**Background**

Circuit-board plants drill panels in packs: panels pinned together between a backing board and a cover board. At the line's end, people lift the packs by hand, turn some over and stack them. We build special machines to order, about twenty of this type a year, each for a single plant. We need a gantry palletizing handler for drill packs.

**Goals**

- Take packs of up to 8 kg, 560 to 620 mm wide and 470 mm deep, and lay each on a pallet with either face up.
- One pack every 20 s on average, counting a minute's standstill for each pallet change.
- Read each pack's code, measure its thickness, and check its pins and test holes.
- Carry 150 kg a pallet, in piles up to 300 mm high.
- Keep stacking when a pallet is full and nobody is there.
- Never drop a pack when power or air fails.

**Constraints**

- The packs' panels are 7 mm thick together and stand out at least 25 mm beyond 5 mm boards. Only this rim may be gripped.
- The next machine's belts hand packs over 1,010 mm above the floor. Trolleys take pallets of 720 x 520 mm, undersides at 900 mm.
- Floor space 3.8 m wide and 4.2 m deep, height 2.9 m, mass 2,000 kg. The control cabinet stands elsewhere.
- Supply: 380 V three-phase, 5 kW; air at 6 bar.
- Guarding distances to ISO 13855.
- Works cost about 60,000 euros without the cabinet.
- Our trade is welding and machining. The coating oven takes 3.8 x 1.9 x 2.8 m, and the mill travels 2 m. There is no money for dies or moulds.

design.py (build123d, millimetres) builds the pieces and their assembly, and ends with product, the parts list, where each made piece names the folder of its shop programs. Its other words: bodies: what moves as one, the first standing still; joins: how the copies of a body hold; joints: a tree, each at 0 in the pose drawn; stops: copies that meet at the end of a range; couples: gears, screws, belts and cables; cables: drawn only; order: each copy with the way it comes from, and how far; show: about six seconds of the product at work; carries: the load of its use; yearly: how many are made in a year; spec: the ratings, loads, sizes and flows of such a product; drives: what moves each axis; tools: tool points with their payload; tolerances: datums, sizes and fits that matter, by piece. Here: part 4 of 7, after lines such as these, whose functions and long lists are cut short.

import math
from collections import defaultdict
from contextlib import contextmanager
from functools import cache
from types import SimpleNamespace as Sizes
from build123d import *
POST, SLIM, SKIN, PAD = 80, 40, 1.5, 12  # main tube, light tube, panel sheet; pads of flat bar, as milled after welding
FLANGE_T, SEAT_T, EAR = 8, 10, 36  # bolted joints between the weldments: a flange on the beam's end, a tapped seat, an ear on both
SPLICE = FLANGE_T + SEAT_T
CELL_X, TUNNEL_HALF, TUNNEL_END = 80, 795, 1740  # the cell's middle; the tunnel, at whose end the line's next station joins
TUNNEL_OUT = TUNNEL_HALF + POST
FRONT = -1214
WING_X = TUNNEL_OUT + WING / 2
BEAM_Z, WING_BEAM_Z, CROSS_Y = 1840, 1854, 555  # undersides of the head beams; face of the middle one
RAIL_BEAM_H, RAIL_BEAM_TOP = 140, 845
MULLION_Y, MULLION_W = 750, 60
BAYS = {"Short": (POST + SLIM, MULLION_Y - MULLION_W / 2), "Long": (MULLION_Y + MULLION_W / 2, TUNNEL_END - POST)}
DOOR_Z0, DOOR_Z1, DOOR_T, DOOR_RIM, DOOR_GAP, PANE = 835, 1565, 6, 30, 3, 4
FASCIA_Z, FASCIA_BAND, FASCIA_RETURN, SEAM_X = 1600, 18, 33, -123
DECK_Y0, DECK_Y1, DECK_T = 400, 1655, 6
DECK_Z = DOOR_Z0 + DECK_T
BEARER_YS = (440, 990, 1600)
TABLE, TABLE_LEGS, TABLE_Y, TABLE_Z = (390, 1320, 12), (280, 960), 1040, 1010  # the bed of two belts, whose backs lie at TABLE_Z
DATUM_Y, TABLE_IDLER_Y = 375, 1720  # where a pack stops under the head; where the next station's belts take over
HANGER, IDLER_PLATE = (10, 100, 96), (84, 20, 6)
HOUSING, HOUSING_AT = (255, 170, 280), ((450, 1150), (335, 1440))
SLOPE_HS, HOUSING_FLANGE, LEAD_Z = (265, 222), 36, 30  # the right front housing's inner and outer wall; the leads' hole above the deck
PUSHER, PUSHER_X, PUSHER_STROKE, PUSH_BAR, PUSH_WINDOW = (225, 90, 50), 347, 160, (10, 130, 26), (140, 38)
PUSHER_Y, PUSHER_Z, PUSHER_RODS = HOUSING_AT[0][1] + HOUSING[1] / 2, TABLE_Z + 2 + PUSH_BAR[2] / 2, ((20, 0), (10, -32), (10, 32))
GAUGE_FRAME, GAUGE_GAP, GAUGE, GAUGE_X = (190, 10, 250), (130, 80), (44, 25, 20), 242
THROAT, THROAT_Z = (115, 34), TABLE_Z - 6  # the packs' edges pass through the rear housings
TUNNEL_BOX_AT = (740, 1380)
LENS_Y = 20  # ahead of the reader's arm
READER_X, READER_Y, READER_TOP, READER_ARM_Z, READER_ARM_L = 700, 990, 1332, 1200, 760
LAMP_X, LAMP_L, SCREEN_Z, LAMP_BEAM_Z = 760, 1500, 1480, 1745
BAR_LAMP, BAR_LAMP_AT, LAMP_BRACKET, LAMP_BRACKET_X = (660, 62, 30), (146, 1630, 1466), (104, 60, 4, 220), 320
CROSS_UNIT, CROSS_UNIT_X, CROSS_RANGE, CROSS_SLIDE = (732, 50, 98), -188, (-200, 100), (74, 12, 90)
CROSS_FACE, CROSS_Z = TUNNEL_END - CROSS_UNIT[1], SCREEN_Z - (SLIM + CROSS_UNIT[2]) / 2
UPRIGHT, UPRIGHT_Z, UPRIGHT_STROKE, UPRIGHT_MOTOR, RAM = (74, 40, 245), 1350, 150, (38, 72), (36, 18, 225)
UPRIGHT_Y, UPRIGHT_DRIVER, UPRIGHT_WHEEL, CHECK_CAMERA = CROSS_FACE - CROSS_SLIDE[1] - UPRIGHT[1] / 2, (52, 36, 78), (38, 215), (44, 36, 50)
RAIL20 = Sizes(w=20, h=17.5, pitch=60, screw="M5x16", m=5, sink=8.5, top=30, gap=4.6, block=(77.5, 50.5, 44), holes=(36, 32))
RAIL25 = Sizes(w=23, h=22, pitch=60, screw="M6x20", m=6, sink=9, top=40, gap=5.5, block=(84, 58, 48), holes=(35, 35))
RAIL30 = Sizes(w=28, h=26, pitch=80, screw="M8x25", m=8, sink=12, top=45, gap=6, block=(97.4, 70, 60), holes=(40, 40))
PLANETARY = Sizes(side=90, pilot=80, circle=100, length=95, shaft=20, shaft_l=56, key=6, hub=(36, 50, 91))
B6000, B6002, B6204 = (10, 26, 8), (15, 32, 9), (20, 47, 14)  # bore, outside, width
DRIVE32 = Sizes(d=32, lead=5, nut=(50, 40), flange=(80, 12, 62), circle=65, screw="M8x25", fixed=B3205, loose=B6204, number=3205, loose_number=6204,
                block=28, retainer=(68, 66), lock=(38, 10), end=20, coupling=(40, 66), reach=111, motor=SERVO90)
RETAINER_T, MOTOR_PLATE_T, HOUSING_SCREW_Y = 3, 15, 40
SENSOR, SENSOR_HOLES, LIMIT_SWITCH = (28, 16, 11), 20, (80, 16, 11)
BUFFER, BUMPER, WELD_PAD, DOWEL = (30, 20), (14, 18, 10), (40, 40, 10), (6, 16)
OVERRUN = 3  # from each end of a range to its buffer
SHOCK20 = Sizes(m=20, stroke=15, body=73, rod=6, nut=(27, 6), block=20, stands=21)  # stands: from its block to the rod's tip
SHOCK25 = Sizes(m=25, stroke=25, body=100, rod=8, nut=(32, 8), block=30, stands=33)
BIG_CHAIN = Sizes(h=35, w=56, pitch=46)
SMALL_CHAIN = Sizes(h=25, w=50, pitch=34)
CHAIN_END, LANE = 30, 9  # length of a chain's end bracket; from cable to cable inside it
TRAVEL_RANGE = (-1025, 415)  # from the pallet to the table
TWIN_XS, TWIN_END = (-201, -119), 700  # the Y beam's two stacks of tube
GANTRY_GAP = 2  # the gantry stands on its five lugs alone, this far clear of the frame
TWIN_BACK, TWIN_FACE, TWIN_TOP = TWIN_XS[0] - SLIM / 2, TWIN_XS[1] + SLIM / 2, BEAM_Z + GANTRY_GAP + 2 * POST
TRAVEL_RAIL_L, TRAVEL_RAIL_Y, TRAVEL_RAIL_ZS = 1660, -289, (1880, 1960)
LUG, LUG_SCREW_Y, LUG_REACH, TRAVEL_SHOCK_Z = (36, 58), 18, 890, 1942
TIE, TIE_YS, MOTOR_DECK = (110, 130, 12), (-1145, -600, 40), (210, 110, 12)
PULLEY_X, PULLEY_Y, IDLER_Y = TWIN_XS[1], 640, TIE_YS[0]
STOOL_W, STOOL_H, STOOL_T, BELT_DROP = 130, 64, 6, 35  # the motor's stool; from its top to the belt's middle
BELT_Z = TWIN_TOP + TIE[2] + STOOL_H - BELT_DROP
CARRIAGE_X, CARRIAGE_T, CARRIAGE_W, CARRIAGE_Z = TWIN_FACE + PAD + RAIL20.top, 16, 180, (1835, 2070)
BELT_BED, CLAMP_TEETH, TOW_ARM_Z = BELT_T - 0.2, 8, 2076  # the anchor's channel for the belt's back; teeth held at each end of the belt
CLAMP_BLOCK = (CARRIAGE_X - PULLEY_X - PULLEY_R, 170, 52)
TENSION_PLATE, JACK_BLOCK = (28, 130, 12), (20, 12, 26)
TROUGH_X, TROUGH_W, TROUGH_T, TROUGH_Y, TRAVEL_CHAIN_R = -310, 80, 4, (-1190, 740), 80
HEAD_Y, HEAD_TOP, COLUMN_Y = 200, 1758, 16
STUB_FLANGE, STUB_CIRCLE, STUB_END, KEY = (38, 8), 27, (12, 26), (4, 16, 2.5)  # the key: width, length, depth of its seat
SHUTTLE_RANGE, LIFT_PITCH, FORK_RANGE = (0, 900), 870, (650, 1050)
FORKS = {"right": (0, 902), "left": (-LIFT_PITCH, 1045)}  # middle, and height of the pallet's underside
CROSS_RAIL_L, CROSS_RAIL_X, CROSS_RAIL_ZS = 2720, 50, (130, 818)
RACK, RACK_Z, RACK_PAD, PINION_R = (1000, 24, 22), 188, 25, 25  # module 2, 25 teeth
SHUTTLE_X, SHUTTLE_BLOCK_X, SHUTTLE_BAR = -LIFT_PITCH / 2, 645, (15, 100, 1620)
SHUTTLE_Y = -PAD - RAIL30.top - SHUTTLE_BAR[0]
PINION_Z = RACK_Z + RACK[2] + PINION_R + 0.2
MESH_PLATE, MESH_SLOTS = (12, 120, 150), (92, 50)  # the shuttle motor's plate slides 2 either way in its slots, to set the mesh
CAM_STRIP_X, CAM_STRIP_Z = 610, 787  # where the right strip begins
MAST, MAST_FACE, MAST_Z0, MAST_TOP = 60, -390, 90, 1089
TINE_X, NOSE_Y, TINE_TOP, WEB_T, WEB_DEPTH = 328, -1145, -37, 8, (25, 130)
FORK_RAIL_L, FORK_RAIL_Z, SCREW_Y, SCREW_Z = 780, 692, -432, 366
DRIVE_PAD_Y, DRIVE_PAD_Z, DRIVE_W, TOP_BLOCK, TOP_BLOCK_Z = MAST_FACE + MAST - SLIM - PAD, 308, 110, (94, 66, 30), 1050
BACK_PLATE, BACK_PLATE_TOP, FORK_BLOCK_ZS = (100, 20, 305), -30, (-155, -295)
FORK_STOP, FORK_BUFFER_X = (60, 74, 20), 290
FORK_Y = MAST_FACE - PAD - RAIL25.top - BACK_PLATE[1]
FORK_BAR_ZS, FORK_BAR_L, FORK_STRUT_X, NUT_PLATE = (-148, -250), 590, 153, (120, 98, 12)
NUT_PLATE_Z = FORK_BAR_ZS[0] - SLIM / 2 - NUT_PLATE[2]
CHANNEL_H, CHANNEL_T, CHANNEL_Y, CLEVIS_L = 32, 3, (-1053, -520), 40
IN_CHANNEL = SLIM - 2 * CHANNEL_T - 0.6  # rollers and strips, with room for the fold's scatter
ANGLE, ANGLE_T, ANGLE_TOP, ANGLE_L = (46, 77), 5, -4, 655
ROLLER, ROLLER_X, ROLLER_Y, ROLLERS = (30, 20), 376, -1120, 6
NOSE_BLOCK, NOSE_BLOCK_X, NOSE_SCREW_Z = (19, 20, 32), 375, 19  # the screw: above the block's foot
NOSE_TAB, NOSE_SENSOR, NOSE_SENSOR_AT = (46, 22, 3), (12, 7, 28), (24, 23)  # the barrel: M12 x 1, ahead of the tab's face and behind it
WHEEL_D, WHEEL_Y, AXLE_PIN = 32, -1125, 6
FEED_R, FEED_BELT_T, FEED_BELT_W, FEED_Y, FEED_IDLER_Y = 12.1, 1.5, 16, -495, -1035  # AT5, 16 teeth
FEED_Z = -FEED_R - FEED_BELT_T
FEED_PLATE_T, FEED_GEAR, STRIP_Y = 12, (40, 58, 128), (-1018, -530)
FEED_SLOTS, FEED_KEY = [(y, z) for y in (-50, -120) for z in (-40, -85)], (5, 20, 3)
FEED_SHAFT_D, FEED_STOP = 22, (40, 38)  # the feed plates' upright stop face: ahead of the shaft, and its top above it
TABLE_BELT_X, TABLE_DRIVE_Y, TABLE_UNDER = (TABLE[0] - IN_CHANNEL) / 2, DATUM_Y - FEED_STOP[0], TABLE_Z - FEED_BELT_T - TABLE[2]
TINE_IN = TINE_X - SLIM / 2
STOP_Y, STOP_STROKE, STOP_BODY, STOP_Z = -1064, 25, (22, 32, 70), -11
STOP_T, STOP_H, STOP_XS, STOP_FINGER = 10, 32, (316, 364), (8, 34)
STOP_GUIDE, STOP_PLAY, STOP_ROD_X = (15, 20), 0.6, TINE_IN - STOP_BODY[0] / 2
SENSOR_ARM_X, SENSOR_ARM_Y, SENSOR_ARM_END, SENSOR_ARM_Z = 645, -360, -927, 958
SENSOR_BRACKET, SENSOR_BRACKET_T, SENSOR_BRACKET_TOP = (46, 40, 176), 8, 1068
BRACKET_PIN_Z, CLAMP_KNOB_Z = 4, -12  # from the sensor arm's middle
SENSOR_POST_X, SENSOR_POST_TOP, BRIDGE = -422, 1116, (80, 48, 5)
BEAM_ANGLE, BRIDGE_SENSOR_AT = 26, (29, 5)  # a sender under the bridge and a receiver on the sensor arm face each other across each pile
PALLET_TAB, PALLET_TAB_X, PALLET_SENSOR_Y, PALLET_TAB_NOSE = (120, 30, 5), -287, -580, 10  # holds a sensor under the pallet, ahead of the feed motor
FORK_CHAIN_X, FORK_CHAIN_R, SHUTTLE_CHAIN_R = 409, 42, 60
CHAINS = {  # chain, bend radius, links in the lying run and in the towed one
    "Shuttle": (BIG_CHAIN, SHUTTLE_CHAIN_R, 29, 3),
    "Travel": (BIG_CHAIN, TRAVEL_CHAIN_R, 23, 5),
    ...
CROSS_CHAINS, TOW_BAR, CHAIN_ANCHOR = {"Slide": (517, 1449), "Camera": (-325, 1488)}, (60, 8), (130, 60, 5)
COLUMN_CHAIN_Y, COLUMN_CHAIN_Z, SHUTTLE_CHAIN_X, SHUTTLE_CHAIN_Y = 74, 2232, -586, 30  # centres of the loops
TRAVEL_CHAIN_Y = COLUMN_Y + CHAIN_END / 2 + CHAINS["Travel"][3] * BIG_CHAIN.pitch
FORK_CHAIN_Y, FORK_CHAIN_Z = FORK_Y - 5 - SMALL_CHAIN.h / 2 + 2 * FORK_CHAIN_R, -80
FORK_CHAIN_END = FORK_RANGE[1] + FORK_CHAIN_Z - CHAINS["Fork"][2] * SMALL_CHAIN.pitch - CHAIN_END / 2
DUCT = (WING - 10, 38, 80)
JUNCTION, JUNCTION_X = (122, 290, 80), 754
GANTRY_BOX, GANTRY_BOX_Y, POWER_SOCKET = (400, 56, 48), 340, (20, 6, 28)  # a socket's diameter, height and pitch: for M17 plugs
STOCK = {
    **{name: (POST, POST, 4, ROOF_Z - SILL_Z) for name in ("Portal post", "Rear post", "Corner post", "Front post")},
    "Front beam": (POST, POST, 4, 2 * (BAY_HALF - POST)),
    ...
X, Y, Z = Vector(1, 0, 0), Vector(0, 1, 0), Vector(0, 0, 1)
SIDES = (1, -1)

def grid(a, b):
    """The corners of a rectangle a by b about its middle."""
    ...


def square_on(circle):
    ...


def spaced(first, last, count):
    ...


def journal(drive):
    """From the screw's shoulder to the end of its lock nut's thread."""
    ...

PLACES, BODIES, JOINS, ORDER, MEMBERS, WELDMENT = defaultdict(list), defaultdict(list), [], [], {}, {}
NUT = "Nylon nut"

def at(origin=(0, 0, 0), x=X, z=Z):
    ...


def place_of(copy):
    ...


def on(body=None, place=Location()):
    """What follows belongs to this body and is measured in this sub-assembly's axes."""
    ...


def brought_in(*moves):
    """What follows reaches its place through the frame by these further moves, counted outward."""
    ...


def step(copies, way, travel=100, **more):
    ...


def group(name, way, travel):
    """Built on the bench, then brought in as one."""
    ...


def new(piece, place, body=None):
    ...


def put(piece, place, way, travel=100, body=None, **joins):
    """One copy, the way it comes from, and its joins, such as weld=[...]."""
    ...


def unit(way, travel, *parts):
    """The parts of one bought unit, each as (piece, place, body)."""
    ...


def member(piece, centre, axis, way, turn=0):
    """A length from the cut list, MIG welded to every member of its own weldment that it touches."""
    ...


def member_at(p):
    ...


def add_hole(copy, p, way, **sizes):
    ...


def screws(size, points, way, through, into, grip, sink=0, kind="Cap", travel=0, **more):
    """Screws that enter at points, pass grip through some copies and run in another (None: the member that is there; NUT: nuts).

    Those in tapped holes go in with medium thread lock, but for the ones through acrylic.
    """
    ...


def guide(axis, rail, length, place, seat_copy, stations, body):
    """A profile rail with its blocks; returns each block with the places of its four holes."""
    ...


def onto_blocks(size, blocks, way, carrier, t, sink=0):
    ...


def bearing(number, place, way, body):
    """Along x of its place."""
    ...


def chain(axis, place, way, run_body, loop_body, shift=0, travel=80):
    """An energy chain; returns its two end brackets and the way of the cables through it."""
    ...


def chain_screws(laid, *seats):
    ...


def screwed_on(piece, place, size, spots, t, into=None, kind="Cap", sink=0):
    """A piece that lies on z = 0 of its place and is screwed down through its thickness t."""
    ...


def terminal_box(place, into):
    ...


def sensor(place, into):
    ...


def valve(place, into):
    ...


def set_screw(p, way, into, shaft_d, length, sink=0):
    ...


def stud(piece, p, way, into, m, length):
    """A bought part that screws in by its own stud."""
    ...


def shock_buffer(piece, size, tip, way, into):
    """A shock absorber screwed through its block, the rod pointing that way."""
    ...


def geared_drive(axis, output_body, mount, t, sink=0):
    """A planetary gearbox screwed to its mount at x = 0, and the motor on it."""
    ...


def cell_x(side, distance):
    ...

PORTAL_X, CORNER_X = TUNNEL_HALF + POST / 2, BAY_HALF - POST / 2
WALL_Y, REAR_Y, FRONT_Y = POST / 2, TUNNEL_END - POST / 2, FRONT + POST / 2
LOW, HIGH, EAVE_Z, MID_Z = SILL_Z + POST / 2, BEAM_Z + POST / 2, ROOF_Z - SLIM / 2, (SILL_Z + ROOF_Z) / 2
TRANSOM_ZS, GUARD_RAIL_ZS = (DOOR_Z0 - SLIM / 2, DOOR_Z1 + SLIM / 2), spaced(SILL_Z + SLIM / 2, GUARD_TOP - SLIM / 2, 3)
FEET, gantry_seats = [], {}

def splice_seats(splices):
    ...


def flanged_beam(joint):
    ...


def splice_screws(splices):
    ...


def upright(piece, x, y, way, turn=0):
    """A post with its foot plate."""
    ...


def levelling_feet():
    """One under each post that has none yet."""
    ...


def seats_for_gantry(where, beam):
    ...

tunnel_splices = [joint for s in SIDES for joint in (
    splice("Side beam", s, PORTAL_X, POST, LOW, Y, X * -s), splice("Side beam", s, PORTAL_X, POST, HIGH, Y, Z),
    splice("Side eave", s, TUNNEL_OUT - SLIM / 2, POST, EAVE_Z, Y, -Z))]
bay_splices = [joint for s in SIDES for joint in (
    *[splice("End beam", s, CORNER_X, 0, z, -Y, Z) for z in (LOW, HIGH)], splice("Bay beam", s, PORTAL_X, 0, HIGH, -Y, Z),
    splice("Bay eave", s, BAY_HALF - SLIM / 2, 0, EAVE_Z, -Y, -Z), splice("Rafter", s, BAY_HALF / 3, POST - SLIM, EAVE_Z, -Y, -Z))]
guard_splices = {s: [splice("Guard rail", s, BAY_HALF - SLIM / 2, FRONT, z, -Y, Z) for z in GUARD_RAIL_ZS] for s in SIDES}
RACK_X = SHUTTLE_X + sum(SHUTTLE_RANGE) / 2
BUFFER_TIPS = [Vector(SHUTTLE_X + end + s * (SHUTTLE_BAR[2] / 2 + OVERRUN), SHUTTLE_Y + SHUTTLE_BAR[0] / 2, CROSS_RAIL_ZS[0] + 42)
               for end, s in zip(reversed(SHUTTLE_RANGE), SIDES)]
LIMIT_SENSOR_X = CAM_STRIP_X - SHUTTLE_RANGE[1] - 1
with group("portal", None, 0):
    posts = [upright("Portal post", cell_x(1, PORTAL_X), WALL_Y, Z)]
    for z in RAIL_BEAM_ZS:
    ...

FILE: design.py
with group("tunnel", Y, 200):
    upright("Rear post", cell_x(1, PORTAL_X), REAR_Y, Z)
    for z in (LOW, HIGH):
        member("Rear beam", (CELL_X, REAR_Y, z), X, Y)
    upright("Rear post", cell_x(-1, PORTAL_X), REAR_Y, -X, 180)
    member("Screen beam", (CELL_X, TUNNEL_END - SLIM / 2, SCREEN_Z), X, Y)
    member("Lamp beam", (CELL_X, REAR_Y, LAMP_BEAM_Z), X, Y)
    chain_anchors = {}
    for s, (axis, (_, z)) in zip(SIDES, CROSS_CHAINS.items()):
        middle = Vector(cell_x(s, TUNNEL_HALF - CHAIN_ANCHOR[0] / 2), UPRIGHT_Y + (CHAIN_ANCHOR[1] - CHAINS[axis][0].w) / 2, z + 2 * CHAINS[axis][1] - CHAIN_ANCHOR[2] / 2)
        chain_anchors[axis] = put("Chain anchor", at(middle, X * s, Z * s) * Pos(0, 0, -CHAIN_ANCHOR[2] / 2), -Y, weld=[member_at((cell_x(s, PORTAL_X), REAR_Y, z))])
    member("Cross eave", (CELL_X, TUNNEL_END - SLIM / 2, EAVE_Z), X, Z)
    for joint in tunnel_splices:
        flanged_beam(joint)
    for s in SIDES:
        turn, wall_x = 90 - 90 * s, cell_x(s, TUNNEL_OUT - SLIM / 2)
        member("Door stile", (wall_x, BAYS["Short"][0] - SLIM / 2, (LOW + HIGH) / 2), Z, X * s, turn)
        member("Mullion", (wall_x, MULLION_Y, (LOW + HIGH) / 2), Z, X * s, turn)
        for bay, ys in BAYS.items():
            for z in TRANSOM_ZS:
                member(f"{bay} transom", (wall_x, sum(ys) / 2, z), Y, X * s, turn)
    cross_beam = member("Cross beam", (CELL_X, CROSS_Y + POST / 2, HIGH), X, Z)
    seats_for_gantry("rear", cross_beam)
    for y in BEARER_YS:
        member("Bearer", (CELL_X, y, TRANSOM_ZS[0]), X, Z)
    for y in (POST + SPLICE + SLIM / 2, (TUNNEL_END + POST) / 2):  # every edge of the roof lies on a tube
        member("Tunnel rafter", (CELL_X, y, EAVE_Z), X, Z)
splice_screws(tunnel_splices)

with group("bay", -Y, 200):
    upright("Front post", cell_x(1, CORNER_X), FRONT_Y, Z)
    front_beam = member("Front beam", (CELL_X, FRONT_Y, HIGH), X, -Y)
    upright("Front post", cell_x(-1, CORNER_X), FRONT_Y, -X, 180)
    seats_for_gantry("front", front_beam)
    member("Fascia rail", (CELL_X, FRONT + SLIM / 2, FASCIA_Z + 45), X, -Y)
    member("Front eave", (CELL_X, FRONT + SLIM / 2, EAVE_Z), X, Z)
    for joint in bay_splices:
        flanged_beam(joint)
    splice_seats(guard_splices[1] + guard_splices[-1])
splice_screws(bay_splices)
levelling_feet()

TRAVEL_TIPS = [Vector(CARRIAGE_X + CARRIAGE_T / 2, COLUMN_Y + end + s * (CARRIAGE_W / 2 + OVERRUN), TRAVEL_SHOCK_Z) for end, s in zip(reversed(TRAVEL_RANGE), SIDES)]
JACK_Y = IDLER_Y + TENSION_PLATE[1] / 2 + 8
with brought_in(Y * -2100), group("gantry", Z, 150):
    lowers, uppers = [], []
    for x in TWIN_XS:
        uppers.append(member("Upper gantry tube", (x, (FRONT + TWIN_END) / 2, TWIN_TOP - POST / 2), Y, Z))
    ties = [put("Gantry tie", Pos(sum(TWIN_XS) / 2, y, TWIN_TOP), Z, weld=uppers) for y in TIE_YS]
    for x in TWIN_XS:
        lowers.append(member("Lower gantry tube", (x, (FRONT + POST + CROSS_Y) / 2, HIGH + GANTRY_GAP), Y, -Z))
    put("Gusset", Pos(TWIN_BACK, POST + GANTRY_GAP, BEAM_Z + GANTRY_GAP + 6), -Z, weld=lowers[:1])  # a shelf under the junction box
    lugs = {(x, y): put("Gantry lug", Pos(x, y, BEAM_Z + POST + SEAT_T), -Z, weld=[uppers[x > TWIN_FACE]]) for x, y in gantry_seats}
    motor_deck = put("Motor deck", Pos(PULLEY_X, PULLEY_Y, TWIN_TOP), Z, weld=uppers)
    jack_block = put("Jack block", Pos(PULLEY_X, JACK_Y + JACK_BLOCK[1] / 2, TWIN_TOP), Z, weld=uppers[1:])
    travel_pads = [member("Travel pad", (TWIN_FACE + PAD / 2, TRAVEL_RAIL_Y, z), Y, X) for z in TRAVEL_RAIL_ZS]
    stop_blocks = [member("Travel stop block", (TWIN_FACE + STOCK["Travel stop block"][3] / 2, tip.Y + s * (SHOCK20.stands + SHOCK20.block / 2), tip.Z), X, X)
                   for s, tip in zip(SIDES, TRAVEL_TIPS)]
for (x, y), lug in lugs.items():  # shimmed level, screwed, then reamed and pinned in place
    top = Vector(x, y, BEAM_Z + POST + SPLICE)
    screws("M8x16", [top + Y * (s * LUG_SCREW_Y) for s in SIDES], -Z, [lug], gantry_seats[x, y], FLANGE_T)
    for copy in (lug, gantry_seats[x, y]):
        add_hole(copy, top, -Z, tapped=False, m=DOWEL[0], d=DOWEL[0] + (0.02 if copy == lug else -0.02), depth=SPLICE, sink=0)
    put("Dowel", Pos(top - Z * DOWEL[1]), Z, 25, press=[gantry_seats[x, y]])
with brought_in(Y * -2100):
    trough = put("Chain trough", Pos(TROUGH_X, sum(TROUGH_Y) / 2, BEAM_Z + POST), Z)
screws("M4x8", [(TROUGH_X + s * 18, y, BEAM_Z + POST + TROUGH_T) for s in SIDES for y in (FRONT_Y, CROSS_Y + POST / 2)], -Z, [trough], None, TROUGH_T, kind="Button")

# The shuttle: two lift masts on two cross rails
for s, tip, buffer_block in zip(SIDES, BUFFER_TIPS, buffer_blocks):
    shock_buffer("Shuttle shock buffer", SHOCK25, tip, X * -s, buffer_block)
cross_blocks = [guide("Shuttle", RAIL30, CROSS_RAIL_L, at((CROSS_RAIL_X, -PAD, z), z=-Y), None,
                      [SHUTTLE_X - CROSS_RAIL_X + s * SHUTTLE_BLOCK_X for s in (1, 0, -1)], "shuttle")
                for z in CROSS_RAIL_ZS]
rack = put("Rack", Pos(RACK_X, -RACK_PAD, RACK_Z), -Y)
screws("M6x30", [(RACK_X + x, -RACK_PAD - RACK[1], RACK_Z + RACK[2] / 2) for x in spaced(-437.5, 437.5, 8)], Y, [rack], rack_pad, RACK[1], 6.5)
MAST_Y, LIFT = MAST_FACE + MAST / 2, {name: Sizes() for name in FORKS}
BACK_PLATE_ENDS = (FORK_RANGE[0] + BACK_PLATE_TOP - BACK_PLATE[2], FORK_RANGE[1] + BACK_PLATE_TOP)  # how low and how high they go
with on("shuttle"):
    with brought_in(X * 300, Y * -1300), group("shuttle", -Y, 100):
        bars = [member("Shuttle bar", (SHUTTLE_X, SHUTTLE_Y + SHUTTLE_BAR[0] / 2, CROSS_RAIL_ZS[0]), X, Y)]
        mast_xs = [x + s * TINE_X for x, _ in FORKS.values() for s in SIDES]
        for x in mast_xs:
            member("Outrigger", (x, (SHUTTLE_Y + MAST_FACE + MAST) / 2, CROSS_RAIL_ZS[0]), Y, -Y)
            mast = member("Mast", (x, MAST_Y, (MAST_Z0 + MAST_TOP - 3) / 2), Z, -Y)
            put("Mast cap", Pos(x, MAST_Y, MAST_TOP - 3), Z, weld=[mast])
            member("Outrigger", (x, (SHUTTLE_Y + MAST_FACE + MAST) / 2, CROSS_RAIL_ZS[1]), Y, Y)
        bars.append(member("Shuttle bar", (SHUTTLE_X, SHUTTLE_Y + SHUTTLE_BAR[0] / 2, CROSS_RAIL_ZS[1]), X, Y))
        for name, (x, _) in FORKS.items():
            lift = LIFT[name]
            member("Mast head", (x, MAST_Y, MAST_TOP - MAST / 2), X, -Y)
            member("Mast foot", (x, MAST_FACE + MAST - SLIM / 2, DRIVE_PAD_Z), X, -Y)
            # The seats of both rails, both bearing housings and the motor plate are milled in one set-up, after welding
            lift.drive_pad = member("Drive pad", (x, DRIVE_PAD_Y + PAD / 2, DRIVE_PAD_Z), Z, -Y, 90)
            lift.bearing_pad = member("Bearing pad", (x, MAST_FACE - PAD / 2, TOP_BLOCK_Z + TOP_BLOCK[2] / 2), Z, -Y, 90)
            lift.pads = [member("Mast pad", (x + s * TINE_X, MAST_FACE - PAD / 2, FORK_RAIL_Z), Z, -Y, 90) for s in SIDES]
            lift.buffers = [(Vector(x + s * FORK_BUFFER_X, MAST_FACE - FORK_STOP[1] + BUFFER[0] / 2, z - k * (OVERRUN + BUFFER[1])), s, Z * k)
                            for s in SIDES for k, z in zip(SIDES, BACK_PLATE_ENDS)]
            for foot, s, way in lift.buffers:
                middle = foot - way * (FORK_STOP[2] / 2)
                put("Fork stop block", at(middle, X * (s * way.Z), way * s), -Y, weld=[member_at((middle.X + s * way.Z * BUFFER[0], MAST_FACE + 1, middle.Z))])
            lift.tab = put("Chain tab", at((x + TINE_X + MAST / 2 + 45, FORK_CHAIN_Y + SMALL_CHAIN.h / 2 + 5, FORK_CHAIN_END), z=-Y), -Y,
                           weld=[member_at((x + TINE_X, MAST_Y, FORK_CHAIN_END))])
        mast_tie = member("Mast tie", (SHUTTLE_X, SENSOR_ARM_Y, SENSOR_ARM_Z), X, Y)
        sensor_post = member("Sensor post", (SENSOR_POST_X, SENSOR_ARM_Y - SLIM / 2 - 10, SENSOR_POST_TOP - STOCK["Sensor post"][3] / 2), Z, -Y)
        bridge = put("Sensor bridge", Pos(SENSOR_POST_X - 10, SENSOR_ARM_Y - SLIM, SENSOR_POST_TOP), Z, weld=[sensor_post])
        sensor_arms = []
        for s, (x, _) in zip(SIDES, FORKS.values()):
            root = member("Sensor arm root", (x + s * (TINE_X + MAST / 2 + STOCK["Sensor arm root"][3] / 2), SENSOR_ARM_Y, SENSOR_ARM_Z), X, X * s)
            put("Arm cap", at((x + s * (SENSOR_ARM_X + SLIM / 2 - 3), SENSOR_ARM_Y, SENSOR_ARM_Z), Y, X * s), X * s, weld=[root])
            sensor_arms.append(member("Sensor arm", (x + s * SENSOR_ARM_X, (SENSOR_ARM_END + SENSOR_ARM_Y - SLIM / 2) / 2, SENSOR_ARM_Z), Y, -Y))
            put("Arm cap", at((x + s * SENSOR_ARM_X, SENSOR_ARM_END, SENSOR_ARM_Z), z=-Y), -Y, weld=sensor_arms[-1:])
        tow_angle = put("Tow angle", at((SHUTTLE_CHAIN_X + CHAINS["Shuttle"][3] * BIG_CHAIN.pitch + CHAIN_END / 2, SHUTTLE_Y - 8,
                                         RAIL_BEAM_TOP + 2 * SHUTTLE_CHAIN_R), Y), Z, 200, weld=bars[1:])
        with on(place=at((SHUTTLE_X, SHUTTLE_Y - MESH_PLATE[0], PINION_Z), -Y)):
            with group("shuttle drive", Z, 300):
                mount = put("Shuttle motor plate", Location(), Z)
                shuttle_motor, shuttle_gear = geared_drive("Shuttle", "shuttle pinion", mount, MESH_PLATE[0], 6.5)
                with on("shuttle pinion", at((SHUTTLE_Y - MESH_PLATE[0] + RACK_PAD + RACK[1] / 2, 0, 0), -X)):
                    pinion = put("Pinion", Location(), X)
                    set_screw((-17.5, 0, 0), -Z, pinion, PLANETARY.shaft, 8)
            screws("M8x25", [(0, y, CROSS_RAIL_ZS[0] - PINION_Z + z) for y, z in grid(*MESH_SLOTS)], -X, [], bars[0], MESH_PLATE[0])
        limit_sensor = sensor(at((LIMIT_SENSOR_X, SHUTTLE_Y + SHUTTLE_BAR[0], CAM_STRIP_Z), z=Y), bars[1])  # it sees a cam strip 1 past each end
    for blocks, bar in zip(cross_blocks, bars):
        onto_blocks("M8x25", blocks, Y, bar, SHUTTLE_BAR[0])
    shuttle_box = terminal_box(at((SHUTTLE_X, SENSOR_ARM_Y + SLIM / 2, SENSOR_ARM_Z), z=Y), mast_tie)
    for s, (x, _), lift, arm in zip(SIDES, FORKS.values(), LIFT.values(), sensor_arms):
        with on(place=at((x + s * (SENSOR_ARM_X + SLIM / 2 + SENSOR_BRACKET_T), SENSOR_ARM_END + SENSOR_BRACKET[1] / 2, SENSOR_BRACKET_TOP), X * -s)):
            with group(f"sensor bracket {1 + (s < 0)}", -X, 30):
                bracket = put("Sensor bracket", Location(), -X)
                lift.beam_sensor = sensor(at((36, 0, -SENSOR_BRACKET_T), Y.rotate(Axis.Z, -s * BEAM_ANGLE), -Z), bracket)
            above, below = (Vector(SENSOR_BRACKET_T, 0, SENSOR_ARM_Z - SENSOR_BRACKET_TOP + z) for z in (BRACKET_PIN_Z, CLAMP_KNOB_Z))
            add_hole(arm, below, X, tapped=True, m=5, depth=8)
            put("Clamp knob", at(below - X * SENSOR_BRACKET_T, Y, -X), -X, 20)
            add_hole(arm, above, X, tapped=False, m=AXLE_PIN, d=AXLE_PIN - 0.02, depth=5, sink=0)
            put("Bracket pin", at(above + X * 5, Y, -X), -X, 20, press=[arm])
            stud("Knob", (SENSOR_BRACKET_T / 2, 0, -SENSOR_BRACKET[2]), -Z, bracket, 4, 6)  # the handle by which it is slid
        for foot, _, way in lift.buffers:
            put("Buffer", at(foot, z=way), way, 15)
        lift.limits = [screwed_on("Limit switch", at((x + TINE_X + MAST / 2, FORK_Y + BACK_PLATE[1] + 4 + LIMIT_SWITCH[0] / 2, z - k * (OVERRUN - 1)), Y, X),
                                  "M3x14", [(22, 0), (34, 0)], LIMIT_SWITCH[2]) for k, z in zip(SIDES, BACK_PLATE_ENDS)]
        lift.height_sensor = sensor(at((SENSOR_POST_X - 10 + s * BRIDGE_SENSOR_AT[0], SENSOR_ARM_Y - SLIM - BRIDGE_SENSOR_AT[1], SENSOR_POST_TOP),
                                       (Y * s).rotate(Axis.Z, -s * BEAM_ANGLE), -Z), bridge)
shuttle_chain = chain("Shuttle", Pos(SHUTTLE_CHAIN_X, SHUTTLE_CHAIN_Y, RAIL_BEAM_TOP + BIG_CHAIN.h / 2), Y, "frame", "shuttle")
chain_screws(shuttle_chain, rail_beam, tow_angle)


def fixed_end(axis, drive, spindle, screw_copy):
    """The housing with its bearing and retainer, pushed on the screw's journal and locked. x = 0 at the shoulder."""
    with group(f"{spindle} bearing", X, 90):
        housing = put(f"{axis} bearing housing", Location(), X)
        bearing(drive.number, Location(), -X, spindle)
        cap = put(f"{axis} retainer", Location(), -X)
        screws("M4x10", [(-RETAINER_T, y, z) for y, z in grid(drive.retainer[0] - 10, drive.retainer[1] - 10)], X, [cap], housing, RETAINER_T + 0.1)
        for s in SIDES if axis != "Fork" else ():
            put("Module bumper", at((-RETAINER_T, s * (drive.retainer[0] - BUMPER[0]) / 2, 0), Y, -X), -X, 20, glue=[cap])
    put(f"{axis} lock nut", Pos(drive.fixed[2], 0, 0), X, 50, spindle)
    return housing, put(f"{axis} coupling", Pos(journal(drive) + 1, 0, 0), X, 50, spindle, clamp=[screw_copy])


def motor_on(axis, drive, spindle, mount, coupling_copy):
    flange = Pos(drive.reach, 0, 0)
    case, shaft, *_ = unit(X, 45, (f"{axis} motor", flange), (f"{axis} motor shaft", flange, spindle), *[("Width motor encoder", flange)] * (axis == "Width"))
    JOINS.append([coupling_copy, shaft, "clamp"])
    screws(drive.motor.screw, [(drive.reach + drive.motor.flange, y, z) for y, z in square_on(drive.motor.circle)], -X, [case], mount, drive.motor.flange)
    return [case, shaft]


def axle_pin(middle, way, cheeks, *carried):
    """A pin pressed through both cheeks of a channel, which are reamed in line."""
    start = Vector(middle) - X * SLIM / 2
    for copy in (cheeks, *carried):
        add_hole(copy, start, X, tapped=False, m=AXLE_PIN, d=AXLE_PIN + (0.2 if copy in carried else -0.02), depth=SLIM, sink=0)
    put("Axle pin", at(Vector(middle) + way * (SLIM / 2), Y, -way), way, SLIM + 5, press=[cheeks])


def feed_drive(shaft_piece, body, belt_x, sides, way):
    """Gear motor, shaft, plates, bearings and pulleys for two belts. The shaft runs through the origin; each side's plate is screwed to its holder."""
    face = belt_x - SLIM / 2
    gear_x = FEED_PLATE_T - face
    with group(f"{body} drive", way, 150):
        put(shaft_piece, Location(), Z, body=body)
        put("Feed key", Pos(gear_x + FEED_GEAR[0] / 2, 0, FEED_KEY[2] - B6002[0] / 2), -Z, 10, body)
        motor = unit(-X, 100, ("Feed motor", Pos(gear_x, 0, 0)), ("Feed motor output", Pos(gear_x + 0.5, 0, 0), body))
        for s, parts in reversed(sides.items()):
            parts.plate = put("Right feed plate" if s > 0 else "Left feed plate", Pos(s * (face - FEED_PLATE_T / 2) + FEED_PLATE_T / 2, 0, 0), X * s, 60)
            if s < 0:
                screws("M5x45", [(gear_x + FEED_GEAR[0], y, z) for y in (-22, 22) for z in (0, -92)], -X, motor[:1], parts.plate, FEED_GEAR[0], 4)
            bearing(6002, at((s * (face - B6002[2]), 0, 0), X * s), X * s, body)
            with on(body, at((s * belt_x, 0, 0), X * s)):
                put("Key", Pos(0, 0, KEY[2] - STUB_END[0] / 2), -Z, 10)
                parts.pulley = put("Feed pulley", Location(), X, 50)
                set_screw((-15, 0, 0), -Z, parts.pulley, STUB_END[0], 5)
    for s, parts in sides.items():
        screws("M5x20", [(s * (face - FEED_PLATE_T), y, z) for y, z in FEED_SLOTS], X * s, [], parts.holder, FEED_PLATE_T)
    return motor


def tine_fittings(name, s, parts):
    """Rollers, belt, stop and sensor of one tine, in the fork's axes."""
    x, inward, side = s * TINE_X, X * -s, f"{name} {'outer' if (s > 0) == (name == 'right') else 'inner'}"
    parts.name = side
    strip = put("Wear strip", Pos(x, sum(STRIP_Y) / 2, -FEED_BELT_T), Z, 40)
    _, parts.idler = unit(Z, 40, ("Feed idler hub", Pos(x, FEED_IDLER_Y, FEED_Z)), ("Feed idler", Pos(x, FEED_IDLER_Y, FEED_Z), f"{side} idler"))
    parts.belt = new("Feed belt", Pos(x, (FEED_Y + FEED_IDLER_Y) / 2, FEED_Z))
    step([parts.belt], None, in_place="wound")  # endless: it is slipped over pulley, strip and idler before their pins go in
    for y in (STRIP_Y[0] + 100, STRIP_Y[1] - 100):
        axle_pin((x, y, FEED_Z), inward, parts.channel, strip)
    axle_pin((x, FEED_IDLER_Y, FEED_Z), inward, parts.channel)
    put("Nose roller", Pos(x - IN_CHANNEL / 2, WHEEL_Y, -WHEEL_D / 2), Z, 40)
    axle_pin((x, WHEEL_Y, -WHEEL_D / 2), inward, parts.clevis)
    heel = s * (TINE_X + SLIM / 2)
    edge = put("Roller angle" if s > 0 else "Left roller angle", at((heel, NOSE_Y + ANGLE_L / 2, ANGLE_TOP), -inward), -inward)
    screws("M5x10", [(heel + s * ANGLE_T, y, ANGLE_TOP - ANGLE[1] + 14) for y in spaced(NOSE_Y + 45, NOSE_Y + ANGLE_L - 45, 4)], inward, [edge], parts.tine, ANGLE_T)
    spots = [(s * ROLLER_X, y, ANGLE_TOP + ROLLER[1]) for y in spaced(ROLLER_Y, 2 * NOSE_Y + ANGLE_L - ROLLER_Y, ROLLERS)]
    step([new("Side roller", at(p, -Z, X)) for p in spots], Z, 40)
    screws("M8x35", spots, -Z, [edge], NUT, ROLLER[1] + ANGLE_T)
    foot, t = Vector(s * NOSE_BLOCK_X, STOP_Y, ANGLE_TOP), NOSE_TAB[2]
    with group(f"{side} nose sensor", Z, 50):
        holder = put("Nose block", Pos(foot), Z)
        tab = put("Nose bracket", at(foot + Y * ((NOSE_BLOCK[1] + t) / 2), -inward), Y)
        screws("M4x20", [foot + (0, -NOSE_BLOCK[1] / 2, NOSE_SCREW_Z)], Y, [holder], tab, NOSE_BLOCK[1], 4)
        face = foot + (s * NOSE_SENSOR_AT[0], NOSE_BLOCK[1] / 2, NOSE_SENSOR_AT[1])
        add_hole(tab, face, Y, tapped=True, m=NOSE_SENSOR[0], depth=t)
        parts.sensor, _ = unit(-Y, 35, ("Nose sensor", at(face, z=-Y)), ("Nose sensor cap", at(face, z=-Y)))
    screws("M4x12", [foot + (0, k * 5, -ANGLE_T) for k in SIDES], Z, [edge], holder, ANGLE_T)
    rod_x = s * STOP_ROD_X
    parts.cylinder = unit(inward, 40, ("Stop cylinder", at((rod_x, STOP_Y, TINE_TOP - 3), -inward)), ("Stop rod", Pos(rod_x, STOP_Y, STOP_Z), f"{side} stop"))
    screws("M4x25", [(s * (TINE_IN - STOP_BODY[0]), STOP_Y + k * 10, TINE_TOP - 30) for k in SIDES], -inward, parts.cylinder[:1], parts.tine, STOP_BODY[0], 2)
    with on(f"{side} stop"):
        with group(f"{side} stop", Z, 50):
            stop = put("Pallet stop", at((rod_x, STOP_Y, STOP_Z), -inward), Z)
            finger = put("Stop finger", Pos(x, STOP_Y - STOP_T / 2, STOP_Z), -Y)
            screws("M4x16", [(x, STOP_Y + STOP_T / 2, STOP_Z + z) for z in (6, 18)], -Y, [stop], finger, STOP_T, kind="Button")
        screws("M4x14", [(rod_x, STOP_Y, STOP_Z + 8)], -Z, [stop], parts.cylinder[1], 8)

for name, (x, height) in FORKS.items():
    lift, fork, spindle = LIFT[name], f"{name} fork", f"{name} lift screw"
    with on("shuttle"):
        blocks = [guide("Fork", RAIL25, FORK_RAIL_L, at((x + s * TINE_X, MAST_FACE - PAD, FORK_RAIL_Z), Z, -Y), pad,
                        [height + z - FORK_RAIL_Z for z in FORK_BLOCK_ZS], fork)
                  for s, pad in zip(SIDES, lift.pads)]
        with on(place=at((x, SCREW_Y, SCREW_Z), -Z, -Y)):
            top, back = SCREW_Z - TOP_BLOCK_Z, SCREW_Y - DRIVE_PAD_Y - PAD
            with group(f"{name} lift drive", Z, 900):
                lift.screw = unit(X, 50, ("Fork ball screw", Location(), spindle), ("Fork ball nut", at((SCREW_Z - height - NUT_PLATE_Z, 0, 0), -X), fork))
                housing, clutch = fixed_end("Fork", DRIVE32, spindle, lift.screw[0])
                with group(f"{name} top bearing", -X, 40):
                    top_housing = put("Top bearing housing", Pos(top, 0, 0), X)
                    outer, inner = bearing(6204, Pos(top - B6204[2], 0, 0), X, spindle)
                JOINS.append([inner, lift.screw[0], "press"])  # the journal is ground k5, drawn at its nominal size
            screws("M10x25", [(DRIVE32.block / 2, k * 40, back) for k in SIDES], Z, [lift.drive_pad], housing, PAD, travel=80)
            screws("M6x70", [(top - TOP_BLOCK[2] / 2, k * 35, SCREW_Y - MAST_FACE + PAD + TOP_BLOCK[1]) for k in SIDES], -Z, [top_housing], lift.bearing_pad,
                   TOP_BLOCK[1], 6.5)
            mount = put("Fork motor plate", Pos(DRIVE32.reach, 0, 0), X, 40)
            screws("M8x25", [(DRIVE32.reach - MOTOR_PLATE_T / 2, k * 46, back) for k in SIDES], Z, [lift.drive_pad], mount, PAD)
            lift.motor = motor_on("Fork", DRIVE32, spindle, mount, clutch)
    with on(fork, Pos(x, 0, height)):
        lift.tines = {s: Sizes() for s in SIDES}
        with group(fork, -Y, 900):
            bar_y = FORK_Y - SLIM / 2
            fork_bars = [member("Fork bar", (0, bar_y, FORK_BAR_ZS[0]), X, Z)]
            for s in SIDES:
                member("Fork strut", (s * FORK_STRUT_X, bar_y, sum(FORK_BAR_ZS) / 2), Z, -Z)
            nut_plate = put("Nut plate", Pos(0, SCREW_Y, NUT_PLATE_Z), -Z, weld=fork_bars[:1])
            tab_z = FORK_BAR_ZS[0] - (SLIM + PALLET_TAB[1]) / 2
            sensor_tab = put("Pallet sensor tab", at((PALLET_TAB_X, PALLET_SENSOR_Y - PALLET_TAB_NOSE + PALLET_TAB[0] / 2, tab_z), Y, X), -Z, weld=fork_bars[:1])
            fork_bars.append(member("Fork bar", (0, bar_y, FORK_BAR_ZS[1]), X, -Z))
            for s, parts in lift.tines.items():
                hand = "Right" if s > 0 else "Left"
                parts.back = put("Back plate", Pos(s * TINE_X, FORK_Y, BACK_PLATE_TOP), Y, weld=fork_bars)
                parts.tine = parts.holder = put(f"{hand} tine", at((s * TINE_X, (NOSE_Y + 3 + FORK_Y) / 2, TINE_TOP - POST / 2), Y), -Y, weld=[parts.back])
                put("Tine web", Pos(s * TINE_X, FORK_Y, TINE_TOP - POST), -Z, 250, weld=[parts.back, parts.tine])
                put("Tine cap", at((s * TINE_X, NOSE_Y + 3, TINE_TOP - POST / 2), z=-Y), -Y, weld=[parts.tine])
                parts.channel = put("Feed channel", Pos(s * TINE_X, sum(CHANNEL_Y) / 2, TINE_TOP), Z, weld=[parts.tine])
                parts.clevis = put("Nose clevis", Pos(s * TINE_X, WHEEL_Y, TINE_TOP), Z, weld=[parts.tine])
                for k in SIDES:
                    put("Stop guide", Pos(s * TINE_X + k * ((STOP_FINGER[0] + STOP_GUIDE[0]) / 2 + STOP_PLAY), STOP_Y - (STOP_T + STOP_GUIDE[1]) / 2 - STOP_PLAY, TINE_TOP), Z,
                        weld=[parts.tine])
            tow_tab = put("Chain tab", at((FORK_CHAIN_X - 6, FORK_Y, FORK_CHAIN_Z - CHAINS["Fork"][3] * SMALL_CHAIN.pitch - CHAIN_END / 2), z=-Y), -Y,
                          weld=[lift.tines[1].back])
            with on(place=Pos(0, FEED_Y, FEED_Z)):
                lift.feed_motor = feed_drive("Feed shaft", f"{name} feed shaft", TINE_X, lift.tines, Z)
            for s, parts in lift.tines.items():
                tine_fittings(name, s, parts)
            lift.valve = valve(at((-208, bar_y, FORK_BAR_ZS[1] - SLIM / 2), X, -Z), fork_bars[1])
            lift.box = terminal_box(at((208, bar_y, FORK_BAR_ZS[1] - SLIM / 2), X, -Z), fork_bars[1])
            lift.pallet_sensor = sensor(at((PALLET_TAB_X + PALLET_TAB[2], PALLET_SENSOR_Y, tab_z), Z, X), sensor_tab)  # it looks up at the pallet
        for pair, parts in zip(blocks, lift.tines.values()):
            onto_blocks("M6x20", pair, Y, parts.back, BACK_PLATE[1], 7)
        with brought_in(Z * -90, Y * -800):  # the nut finds its own centre in the screws' play before they are tightened
            screws(DRIVE32.screw, [(X * DRIVE32.circle / 2).rotate(Axis.Z, a) + (0, SCREW_Y, NUT_PLATE_Z - DRIVE32.flange[1]) for a in (0, 180, 225, 315)],
                   Z, lift.screw[1:], nut_plate, DRIVE32.flange[1])
    with brought_in(X * 14, Z * 700):
        lift.chain = chain("Fork", at((x + FORK_CHAIN_X, FORK_CHAIN_Y, FORK_RANGE[1] + FORK_CHAIN_Z), -Z, -Y), Z, "shuttle", fork, FORK_RANGE[1] - height, 45)
    chain_screws(lift.chain, lift.tab, tow_tab)

# The table, the code reader and the lamps in the tunnel
deck = screwed_on("Deck", Pos(CELL_X, (DECK_Y0 + DECK_Y1) / 2, DOOR_Z0), "M4x10", [(x, y - (DECK_Y0 + DECK_Y1) / 2) for x in (-770, 0, 770) for y in BEARER_YS],
                  DECK_T, kind="Button")
lanes = {s: Sizes(name=name) for s, name in zip(SIDES, ("left table", "right table"))}
with brought_in(Y * 1500), group("table", Z, 40):  # a pallet feed turned round, with longer belts
    table = put("Table", Pos(0, TABLE_Y, TABLE_UNDER), Z)
    with on(place=at((0, TABLE_DRIVE_Y, TABLE_Z + FEED_Z), -X)):
        span, bed, under = TABLE_IDLER_Y - TABLE_DRIVE_Y, FEED_R, FEED_R - TABLE[2]
        for s, parts in lanes.items():
            x, y = s * (TABLE_BELT_X - (SLIM - HANGER[0]) / 2), -FEED_STOP[0] - 2 - HANGER[1] / 2
            parts.holder = put("Table hanger", Pos(x, y, under), -Z)
            screws("M5x16", [(x, y + k * 30, bed) for k in SIDES], -Z, [table], parts.holder, TABLE[2], 6)
        table_motor = feed_drive("Table shaft", "table shaft", TABLE_BELT_X, lanes, Y)
        for s, parts in lanes.items():
            middle = Vector(s * TABLE[0] / 2, IDLER_PLATE[0] / 2 - 10 - span, 1)
            with group(f"{parts.name} idler", X * s, 60):
                cheek = put("Idler plate", at(middle, Y, X) * Pos(0, 0, (s - 1) * IDLER_PLATE[2] / 2), X * s)
                _, parts.idler = unit(X * -s, 40, ("Feed idler hub", Pos(s * TABLE_BELT_X, -span, 0)), ("Feed idler", Pos(s * TABLE_BELT_X, -span, 0), f"{parts.name} idler"))
                screws("M6x40", [(s * (TABLE[0] / 2 - IN_CHANNEL), -span, 0)], X * s, [], cheek, IN_CHANNEL)
            parts.belt = new("Table belt", Pos(s * TABLE_BELT_X, -span / 2, 0))
            step([parts.belt], None, in_place="wound")  # endless: it is slipped over the bed's edge together with its idler
            screws("M5x16", [(middle.X + s * IDLER_PLATE[2], middle.Y + y, under + TABLE[2] / 2) for y in (6, 32)], X * -s, [cheek], table, IDLER_PLATE[2])
    pack_sensor = sensor(at((TABLE[0] / 2, DATUM_Y + 32, TABLE_UNDER + 4), Y, X), table)
    legs = {(x, TABLE_Y + y): put("Table leg", at((x, TABLE_Y + y, DECK_Z), Z, X), -Z) for x, y in grid(*TABLE_LEGS)}
    for spot, leg in legs.items():
        screws("M6x16", [(*spot, TABLE_UNDER + TABLE[2])], -Z, [table], leg, TABLE[2], 7)
for spot, leg in legs.items():
    screws("M6x16", [(*spot, DOOR_Z0)], Z, [deck], leg, DECK_T)
PUSHERS, GAUGES = {}, {}
for s, name in zip(SIDES, ("right", "left")):
    (w, depth, h), (x, y) = HOUSING, HOUSING_AT[0]
    with on(place=at((s * PUSHER_X, PUSHER_Y, 0), X * s)):
        with group(f"{name} pusher", Z, 300):
            case, rods = PUSHERS[name] = unit(Z, 60, ("Centring cylinder", Pos(0, 0, PUSHER_Z)), ("Centring cylinder rod", Pos(0, 0, PUSHER_Z), f"{name} pusher"))
            legs = {(PUSHER[0] / 2 + k * 70, k * 18.5): None for k in SIDES}
            for spot in legs:
                legs[spot] = put("Table leg", at((*spot, DECK_Z), Z, X), -Z)
                screws("M6x55", [(*spot, TABLE_UNDER + PUSHER[2])], -Z, [case], legs[spot], PUSHER[2], 6)
            with on(f"{name} pusher", Pos(-11, 0, PUSHER_Z)):
                push_bar = put("Push bar", Location(), -X)
                screws("M4x12", [(-PUSH_BAR[0], k * 18.5, 0) for k in SIDES], X, [push_bar], rods, PUSH_BAR[0], 5)
        for spot, leg in legs.items():
            screws("M6x16", [(*spot, DOOR_Z0)], Z, [deck], leg, DECK_T)
    with on(place=at((s * x, PUSHER_Y, DECK_Z), X * s)):
        with group(f"{name} front housing", Z, 300):
            if s > 0:
                lid = put("Sloping hood", Location(), Z)
                cheeks = [put("Sloping cheek", at((0, k * (depth - SKIN) / 2 + SKIN / 2, 0), z=-Y), Y * k, weld=[lid]) for k in SIDES]
                put("Throat apron", at((-w / 2, 0, (THROAT_Z - DECK_Z) / 2), Y, X), -X, weld=cheeks)
            else:
                wall = put("Housing wall", at((0, depth / 2, (h - SKIN) / 2), -X, -Y), Z)
                lid = put("Housing top", at((0, depth / 2, 0), -X), Z, 300, weld=[wall])
            put("Housing grommet", Pos(w / 2 - SKIN, 0, LEAD_Z), X, 30)
        screws("M4x8", [(w / 2 + 22, k * 40, SKIN) if s > 0 else (k * 100, -depth / 2 - 22, SKIN) for k in SIDES], -Z, [lid], deck, SKIN, kind="Button")
    x, y = HOUSING_AT[1]
    with on(place=at((s * x, y + depth / 2, DECK_Z), X * s)):
        tip = GAUGE_X - x - GAUGE[0] / 2 - 4
        with group(f"{name} gauge", Z, 300):
            yoke = put("Gauge frame", Pos(tip, 0, 0), Z)
            GAUGES[name] = [screwed_on("Laser gauge", at((GAUGE_X - x, 0, THROAT_Z + THROAT[1] / 2 - DECK_Z + k * (GAUGE_GAP[1] + GAUGE[1]) / 2), z=-Y), "M3x25",
                                       [(j * 17, 0) for j in SIDES], GAUGE[2], yoke, sink=3) for k in SIDES]
        screws("M6x16", [(tip + GAUGE_FRAME[0] / 2 + k * 70, GAUGE_FRAME[1] / 2, -DECK_T) for k in SIDES], Z, [deck], yoke, DECK_T)
        with group(f"{name} rear housing", Z, 300):
            lid = put("Throat hood", Location(), Z)
            cheeks = [put("Throat cheek", at((0, k * (depth - SKIN) / 2 + SKIN / 2, h / 2), z=-Y), Y * k, weld=[lid]) for k in SIDES]
            put("Throat apron", at((-w / 2, 0, (THROAT_Z - DECK_Z) / 2), Y, X), -X, weld=cheeks)
            put("Housing grommet", Pos(w / 2 - SKIN, 0, LEAD_Z), X, 30)
        screws("M4x8", [(w / 2 + 22, k * 40, SKIN) for k in SIDES], -Z, [lid], deck, SKIN, kind="Button")
tunnel_box = terminal_box(at((*TUNNEL_BOX_AT, DECK_Z), Y), deck)
with on(place=Pos(READER_X, READER_Y, 0)):
    with group("reader stand", Z, 200):
        foot = put("Reader foot", Pos(0, 0, DECK_Z), Z)
        post = member("Reader post", (0, 0, (READER_TOP + DECK_Z + 8) / 2), Z, Z)
        JOINS.append([post, foot, "weld"])
        reader_cap = put("Reader cap", Pos(0, 0, READER_TOP), Z, weld=[post])
        member("Reader arm", (-(POST + READER_ARM_L) / 2, SLIM / 2, READER_ARM_Z), X, -X)
    for y in (-58, 58):
        screws("M6x25", [(x, y, DECK_Z + 8) for x in (-58, 58)], -Z, [foot, deck], NUT, 8 + DECK_T)
    camera_interface = screwed_on("Camera interface", Pos(-10, -10, READER_TOP + 6), "M4x40", [(s * 20, 0) for s in SIDES], 98, reader_cap, sink=64)
    light_controller = screwed_on("Light controller", at((-6, -POST / 2, 1275), z=-Y), "M4x40", [(20, s * 38) for s in SIDES], 50, sink=14)
reader_light = screwed_on("Reader light", at((297, READER_Y, READER_ARM_Z + 5), z=-Y), "M4x40", [(s * 190, -5) for s in SIDES], 40, sink=6)
with on(place=at((-54, READER_Y, READER_ARM_Z), z=-Y)):
    camera, _ = unit(Z, 100, ("Reader camera", Location()), ("Reader lens", at((10, -35, LENS_Y), -Y)))
    screws("M4x40", [(s * 20, 0, 40) for s in SIDES], -Z, [camera], None, 40, 6)
with brought_in(Z * -100, Y * 600):
    cross_unit = unit(-Z, 20, ("Cross unit", Pos(0, CROSS_FACE, CROSS_Z)), ("Cross unit slide", Pos(0, CROSS_FACE, CROSS_Z), "cross carriage"))
screws("M6x70", [(x, TUNNEL_END - 15, CROSS_Z - CROSS_UNIT[2] / 2) for x in spaced(-330, 150, 4)], Z, cross_unit[:1], None, CROSS_UNIT[2], 34)
with on("cross carriage", Pos(0, UPRIGHT_Y, 0)):
    with group("upright slide", -Y, 60):
        upright_slide, camera_ram, slide_driver, _ = unit(
            -Y, 60, ("Upright slide", Pos(0, 0, UPRIGHT_Z)), ("Upright slide ram", Pos(0, 0, UPRIGHT_Z), "camera ram"),
            ("Upright slide driver", Pos(-UPRIGHT[0] / 2, 0, UPRIGHT_Z + UPRIGHT[2] - 12)), ("Upright slide wheel", at((0, -UPRIGHT[1] / 2, UPRIGHT_Z + UPRIGHT_WHEEL[1]), -Y)))
        with on("camera ram"):
            check_camera = screwed_on("Check camera", at((0, 0, UPRIGHT_Z - OVERRUN - 10), z=-Z), "M4x12", [(s * 30, 0) for s in SIDES], 4, camera_ram)
    screws("M5x45", [(x, -UPRIGHT[1] / 2, CROSS_Z + z) for x, z in grid(54, 70)], Y, [upright_slide], cross_unit[1], UPRIGHT[1], 5)
    tow_bars = {}
    for s, (axis, (_, z)) in zip(SIDES, CROSS_CHAINS.items()):
        tow_bars[axis] = put(f"{axis} tow bar", at((s * UPRIGHT[0] / 2, 0, z), X * s), -Y)
        screws("M5x16", [(s * (UPRIGHT[0] / 2 + TOW_BAR[1]), k * 7, z - TOW_BAR[0] + 8) for k in SIDES], X * -s, [tow_bars[axis]], upright_slide, TOW_BAR[1])
cross_chains = {}
for s, (axis, (x, z)) in zip(SIDES, CROSS_CHAINS.items()):
    cross_chains[axis] = chain(axis, at((x, UPRIGHT_Y, z + CHAINS[axis][0].h / 2), X * s), Y * -s, "cross carriage", "frame")
    chain_screws(cross_chains[axis], tow_bars[axis], chain_anchors[axis])
lamp_bracket = put("Lamp bracket", at((LAMP_BRACKET_X, BAR_LAMP_AT[1], SCREEN_Z + SLIM / 2 + LAMP_BRACKET[2]), Y), Z, 70)
screws("M5x10", [(LAMP_BRACKET_X + s * 90, TUNNEL_END - SLIM / 2, SCREEN_Z + SLIM / 2 + LAMP_BRACKET[2]) for s in SIDES], -Z, [lamp_bracket], None, LAMP_BRACKET[2])
bar_lamp = screwed_on("Bar lamp", at(BAR_LAMP_AT, z=-Y), "M4x25", [(LAMP_BRACKET_X - BAR_LAMP_AT[0] + s * 90, 0) for s in SIDES], BAR_LAMP[2], lamp_bracket, sink=9)
strip_lamp = screwed_on("Strip lamp", at((-30, TUNNEL_END - POST, LAMP_BEAM_Z - 10), z=-Y), "M4x25", [(s * 180, 0) for s in SIDES], 30, sink=9)
tube_lamps = {s: screwed_on("Tube lamp", Pos(cell_x(s, LAMP_X), TUNNEL_END - LAMP_L / 2 - 5, BEAM_Z + POST), "M4x10",
                            [(26, y - TUNNEL_END + LAMP_L / 2 + 5) for y in (CROSS_Y + POST / 2, REAR_Y)], 4, kind="Button") for s in SIDES}
with on(place=Pos(JUNCTION_X, POST, RAIL_BEAM_TOP - RAIL_BEAM_H)):
    connector_box = put("Connector box", Location(), Y, 120)
    screws("M4x8", [(s * (JUNCTION[0] / 2 + 10), -POST / 2, -3) for s in SIDES], Z, [connector_box], rail_beam, 3)
with on(place=place_of(earth_pad)):
    earth_stud = stud("Earth stud", Z * WELD_PAD[2], Z, earth_pad, 8, 8)
with on(place=Pos(cell_x(1, WING_X), DUCT[1] / 2, RAIL_BEAM_TOP)):
    with brought_in(Z * 100, Y * -1300):
        duct = screwed_on("Wiring duct", Location(), "M4x10", [(s * 300, 0) for s in SIDES], 2, kind="Button")
    put("Wiring duct lid", Pos(0, 0, DUCT[2]), Z, 20, snap=[duct])

# The travel axis
UNDER_FRONT_BEAM, THROUGH_ROOF = (X * 100, Z * -180, Y * -2000), (Y * -400, Z * 900)
with brought_in(X * -200, Z * 900):
    gantry_box = screwed_on("Gantry box", at((TWIN_BACK, GANTRY_BOX_Y, HIGH + 4), -Y, -X), "M4x25", grid(224, 30), GANTRY_BOX[2], lowers[0], sink=29)
with brought_in(*UNDER_FRONT_BEAM):
    travel_blocks = [pair for z, pad in zip(TRAVEL_RAIL_ZS, travel_pads) for pair in
                     guide("Travel", RAIL20, TRAVEL_RAIL_L, at((TWIN_FACE + PAD, TRAVEL_RAIL_Y, z), Y, X), pad, [COLUMN_Y - TRAVEL_RAIL_Y + s * 45 for s in SIDES],
                           "carriage")]
for s, tip, stop_block in zip(SIDES, TRAVEL_TIPS, stop_blocks):
    with brought_in(X * 100, Y * (-100 * s), Z * 900):
        shock_buffer("Travel shock buffer", SHOCK20, tip, Y * -s, stop_block)
DECK_TOP = TWIN_TOP + TIE[2]
with group("travel drive", Z, 100):
    stool = put("Motor stool", Pos(PULLEY_X, PULLEY_Y, DECK_TOP), Z)
    with on(place=at((PULLEY_X, PULLEY_Y, DECK_TOP + STOOL_H), Z, Y)):
        travel_motor, travel_gear = geared_drive("Travel", "travel pulley", stool, STOOL_T)
        with on("travel pulley", Pos(-BELT_DROP, 0, 0)):
            travel_pulley = put("Travel pulley", Location(), -X, 60)
            set_screw((-18.5, 0, 0), -Z, travel_pulley, PLANETARY.shaft, 8)
screws("M6x16", [(PULLEY_X + x, PULLEY_Y + y, DECK_TOP + STOOL_T) for x, y in grid(STOOL_W + 50, 70)], -Z, [stool], motor_deck, STOOL_T)
with on(place=Pos(PULLEY_X, IDLER_Y, DECK_TOP)):
    tension_plate = put("Tension plate", Location(), Z)
    screws("M8x20", [(0, s * 45, TENSION_PLATE[2]) for s in SIDES], -Z, [], ties[0], TENSION_PLATE[2])
    _, travel_idler = unit(Z, 60, ("Travel idler hub", at((0, 0, BELT_Z - DECK_TOP), Z, X)), ("Travel idler", at((0, 0, BELT_Z - DECK_TOP), Z, X), "travel idler"))
    screws("M10x45", [(0, 0, TENSION_PLATE[2] + 35)], -Z, [], tension_plate, 35)
screws("M6x30", [(PULLEY_X, JACK_Y + 22, DECK_TOP + TENSION_PLATE[2] / 2)], -Y, [], jack_block, 22 - JACK_BLOCK[1])  # pushes the plate, and so tightens the belt
travel_belt = new("Travel belt", at((PULLEY_X, (PULLEY_Y + IDLER_Y) / 2, BELT_Z), Z, X))
step([travel_belt], None, in_place="wound")
with on("carriage", Pos(CARRIAGE_X, COLUMN_Y, 0)):
    with brought_in(*THROUGH_ROOF):
        carriage = put("Carriage plate", Pos(0, 0, CARRIAGE_Z[0]), X)
        onto_blocks("M5x16", travel_blocks, -X, carriage, CARRIAGE_T, 5.5)
    anchor = put("Belt anchor", Pos(0, 0, BELT_Z), Z)
    with brought_in(Z * 100, *THROUGH_ROOF):
        belt_clamp = put("Belt clamp", at((-CLAMP_BLOCK[0], 0, BELT_Z), Y, -X), -X, 20)
    screws("M5x55", [(CARRIAGE_T, y, BELT_Z + s * 19.5) for y in (-70, 0, 70) for s in SIDES], -X, [carriage, anchor], belt_clamp, CARRIAGE_T + CLAMP_BLOCK[0], 7)
    tow_arm = put("Tow arm", Pos((TROUGH_X - 32 - CARRIAGE_X) / 2, 0, TOW_ARM_Z), Z)
    screws("M6x20", [(-18, s * 18, TOW_ARM_Z + 8) for s in SIDES], -Z, [tow_arm], anchor, 8)
travel_chain = chain("Travel", at((TROUGH_X, TRAVEL_CHAIN_Y, BEAM_Z + POST + TROUGH_T + BIG_CHAIN.h / 2), -Y), Z, "frame", "carriage")
chain_screws(travel_chain, trough, tow_arm)
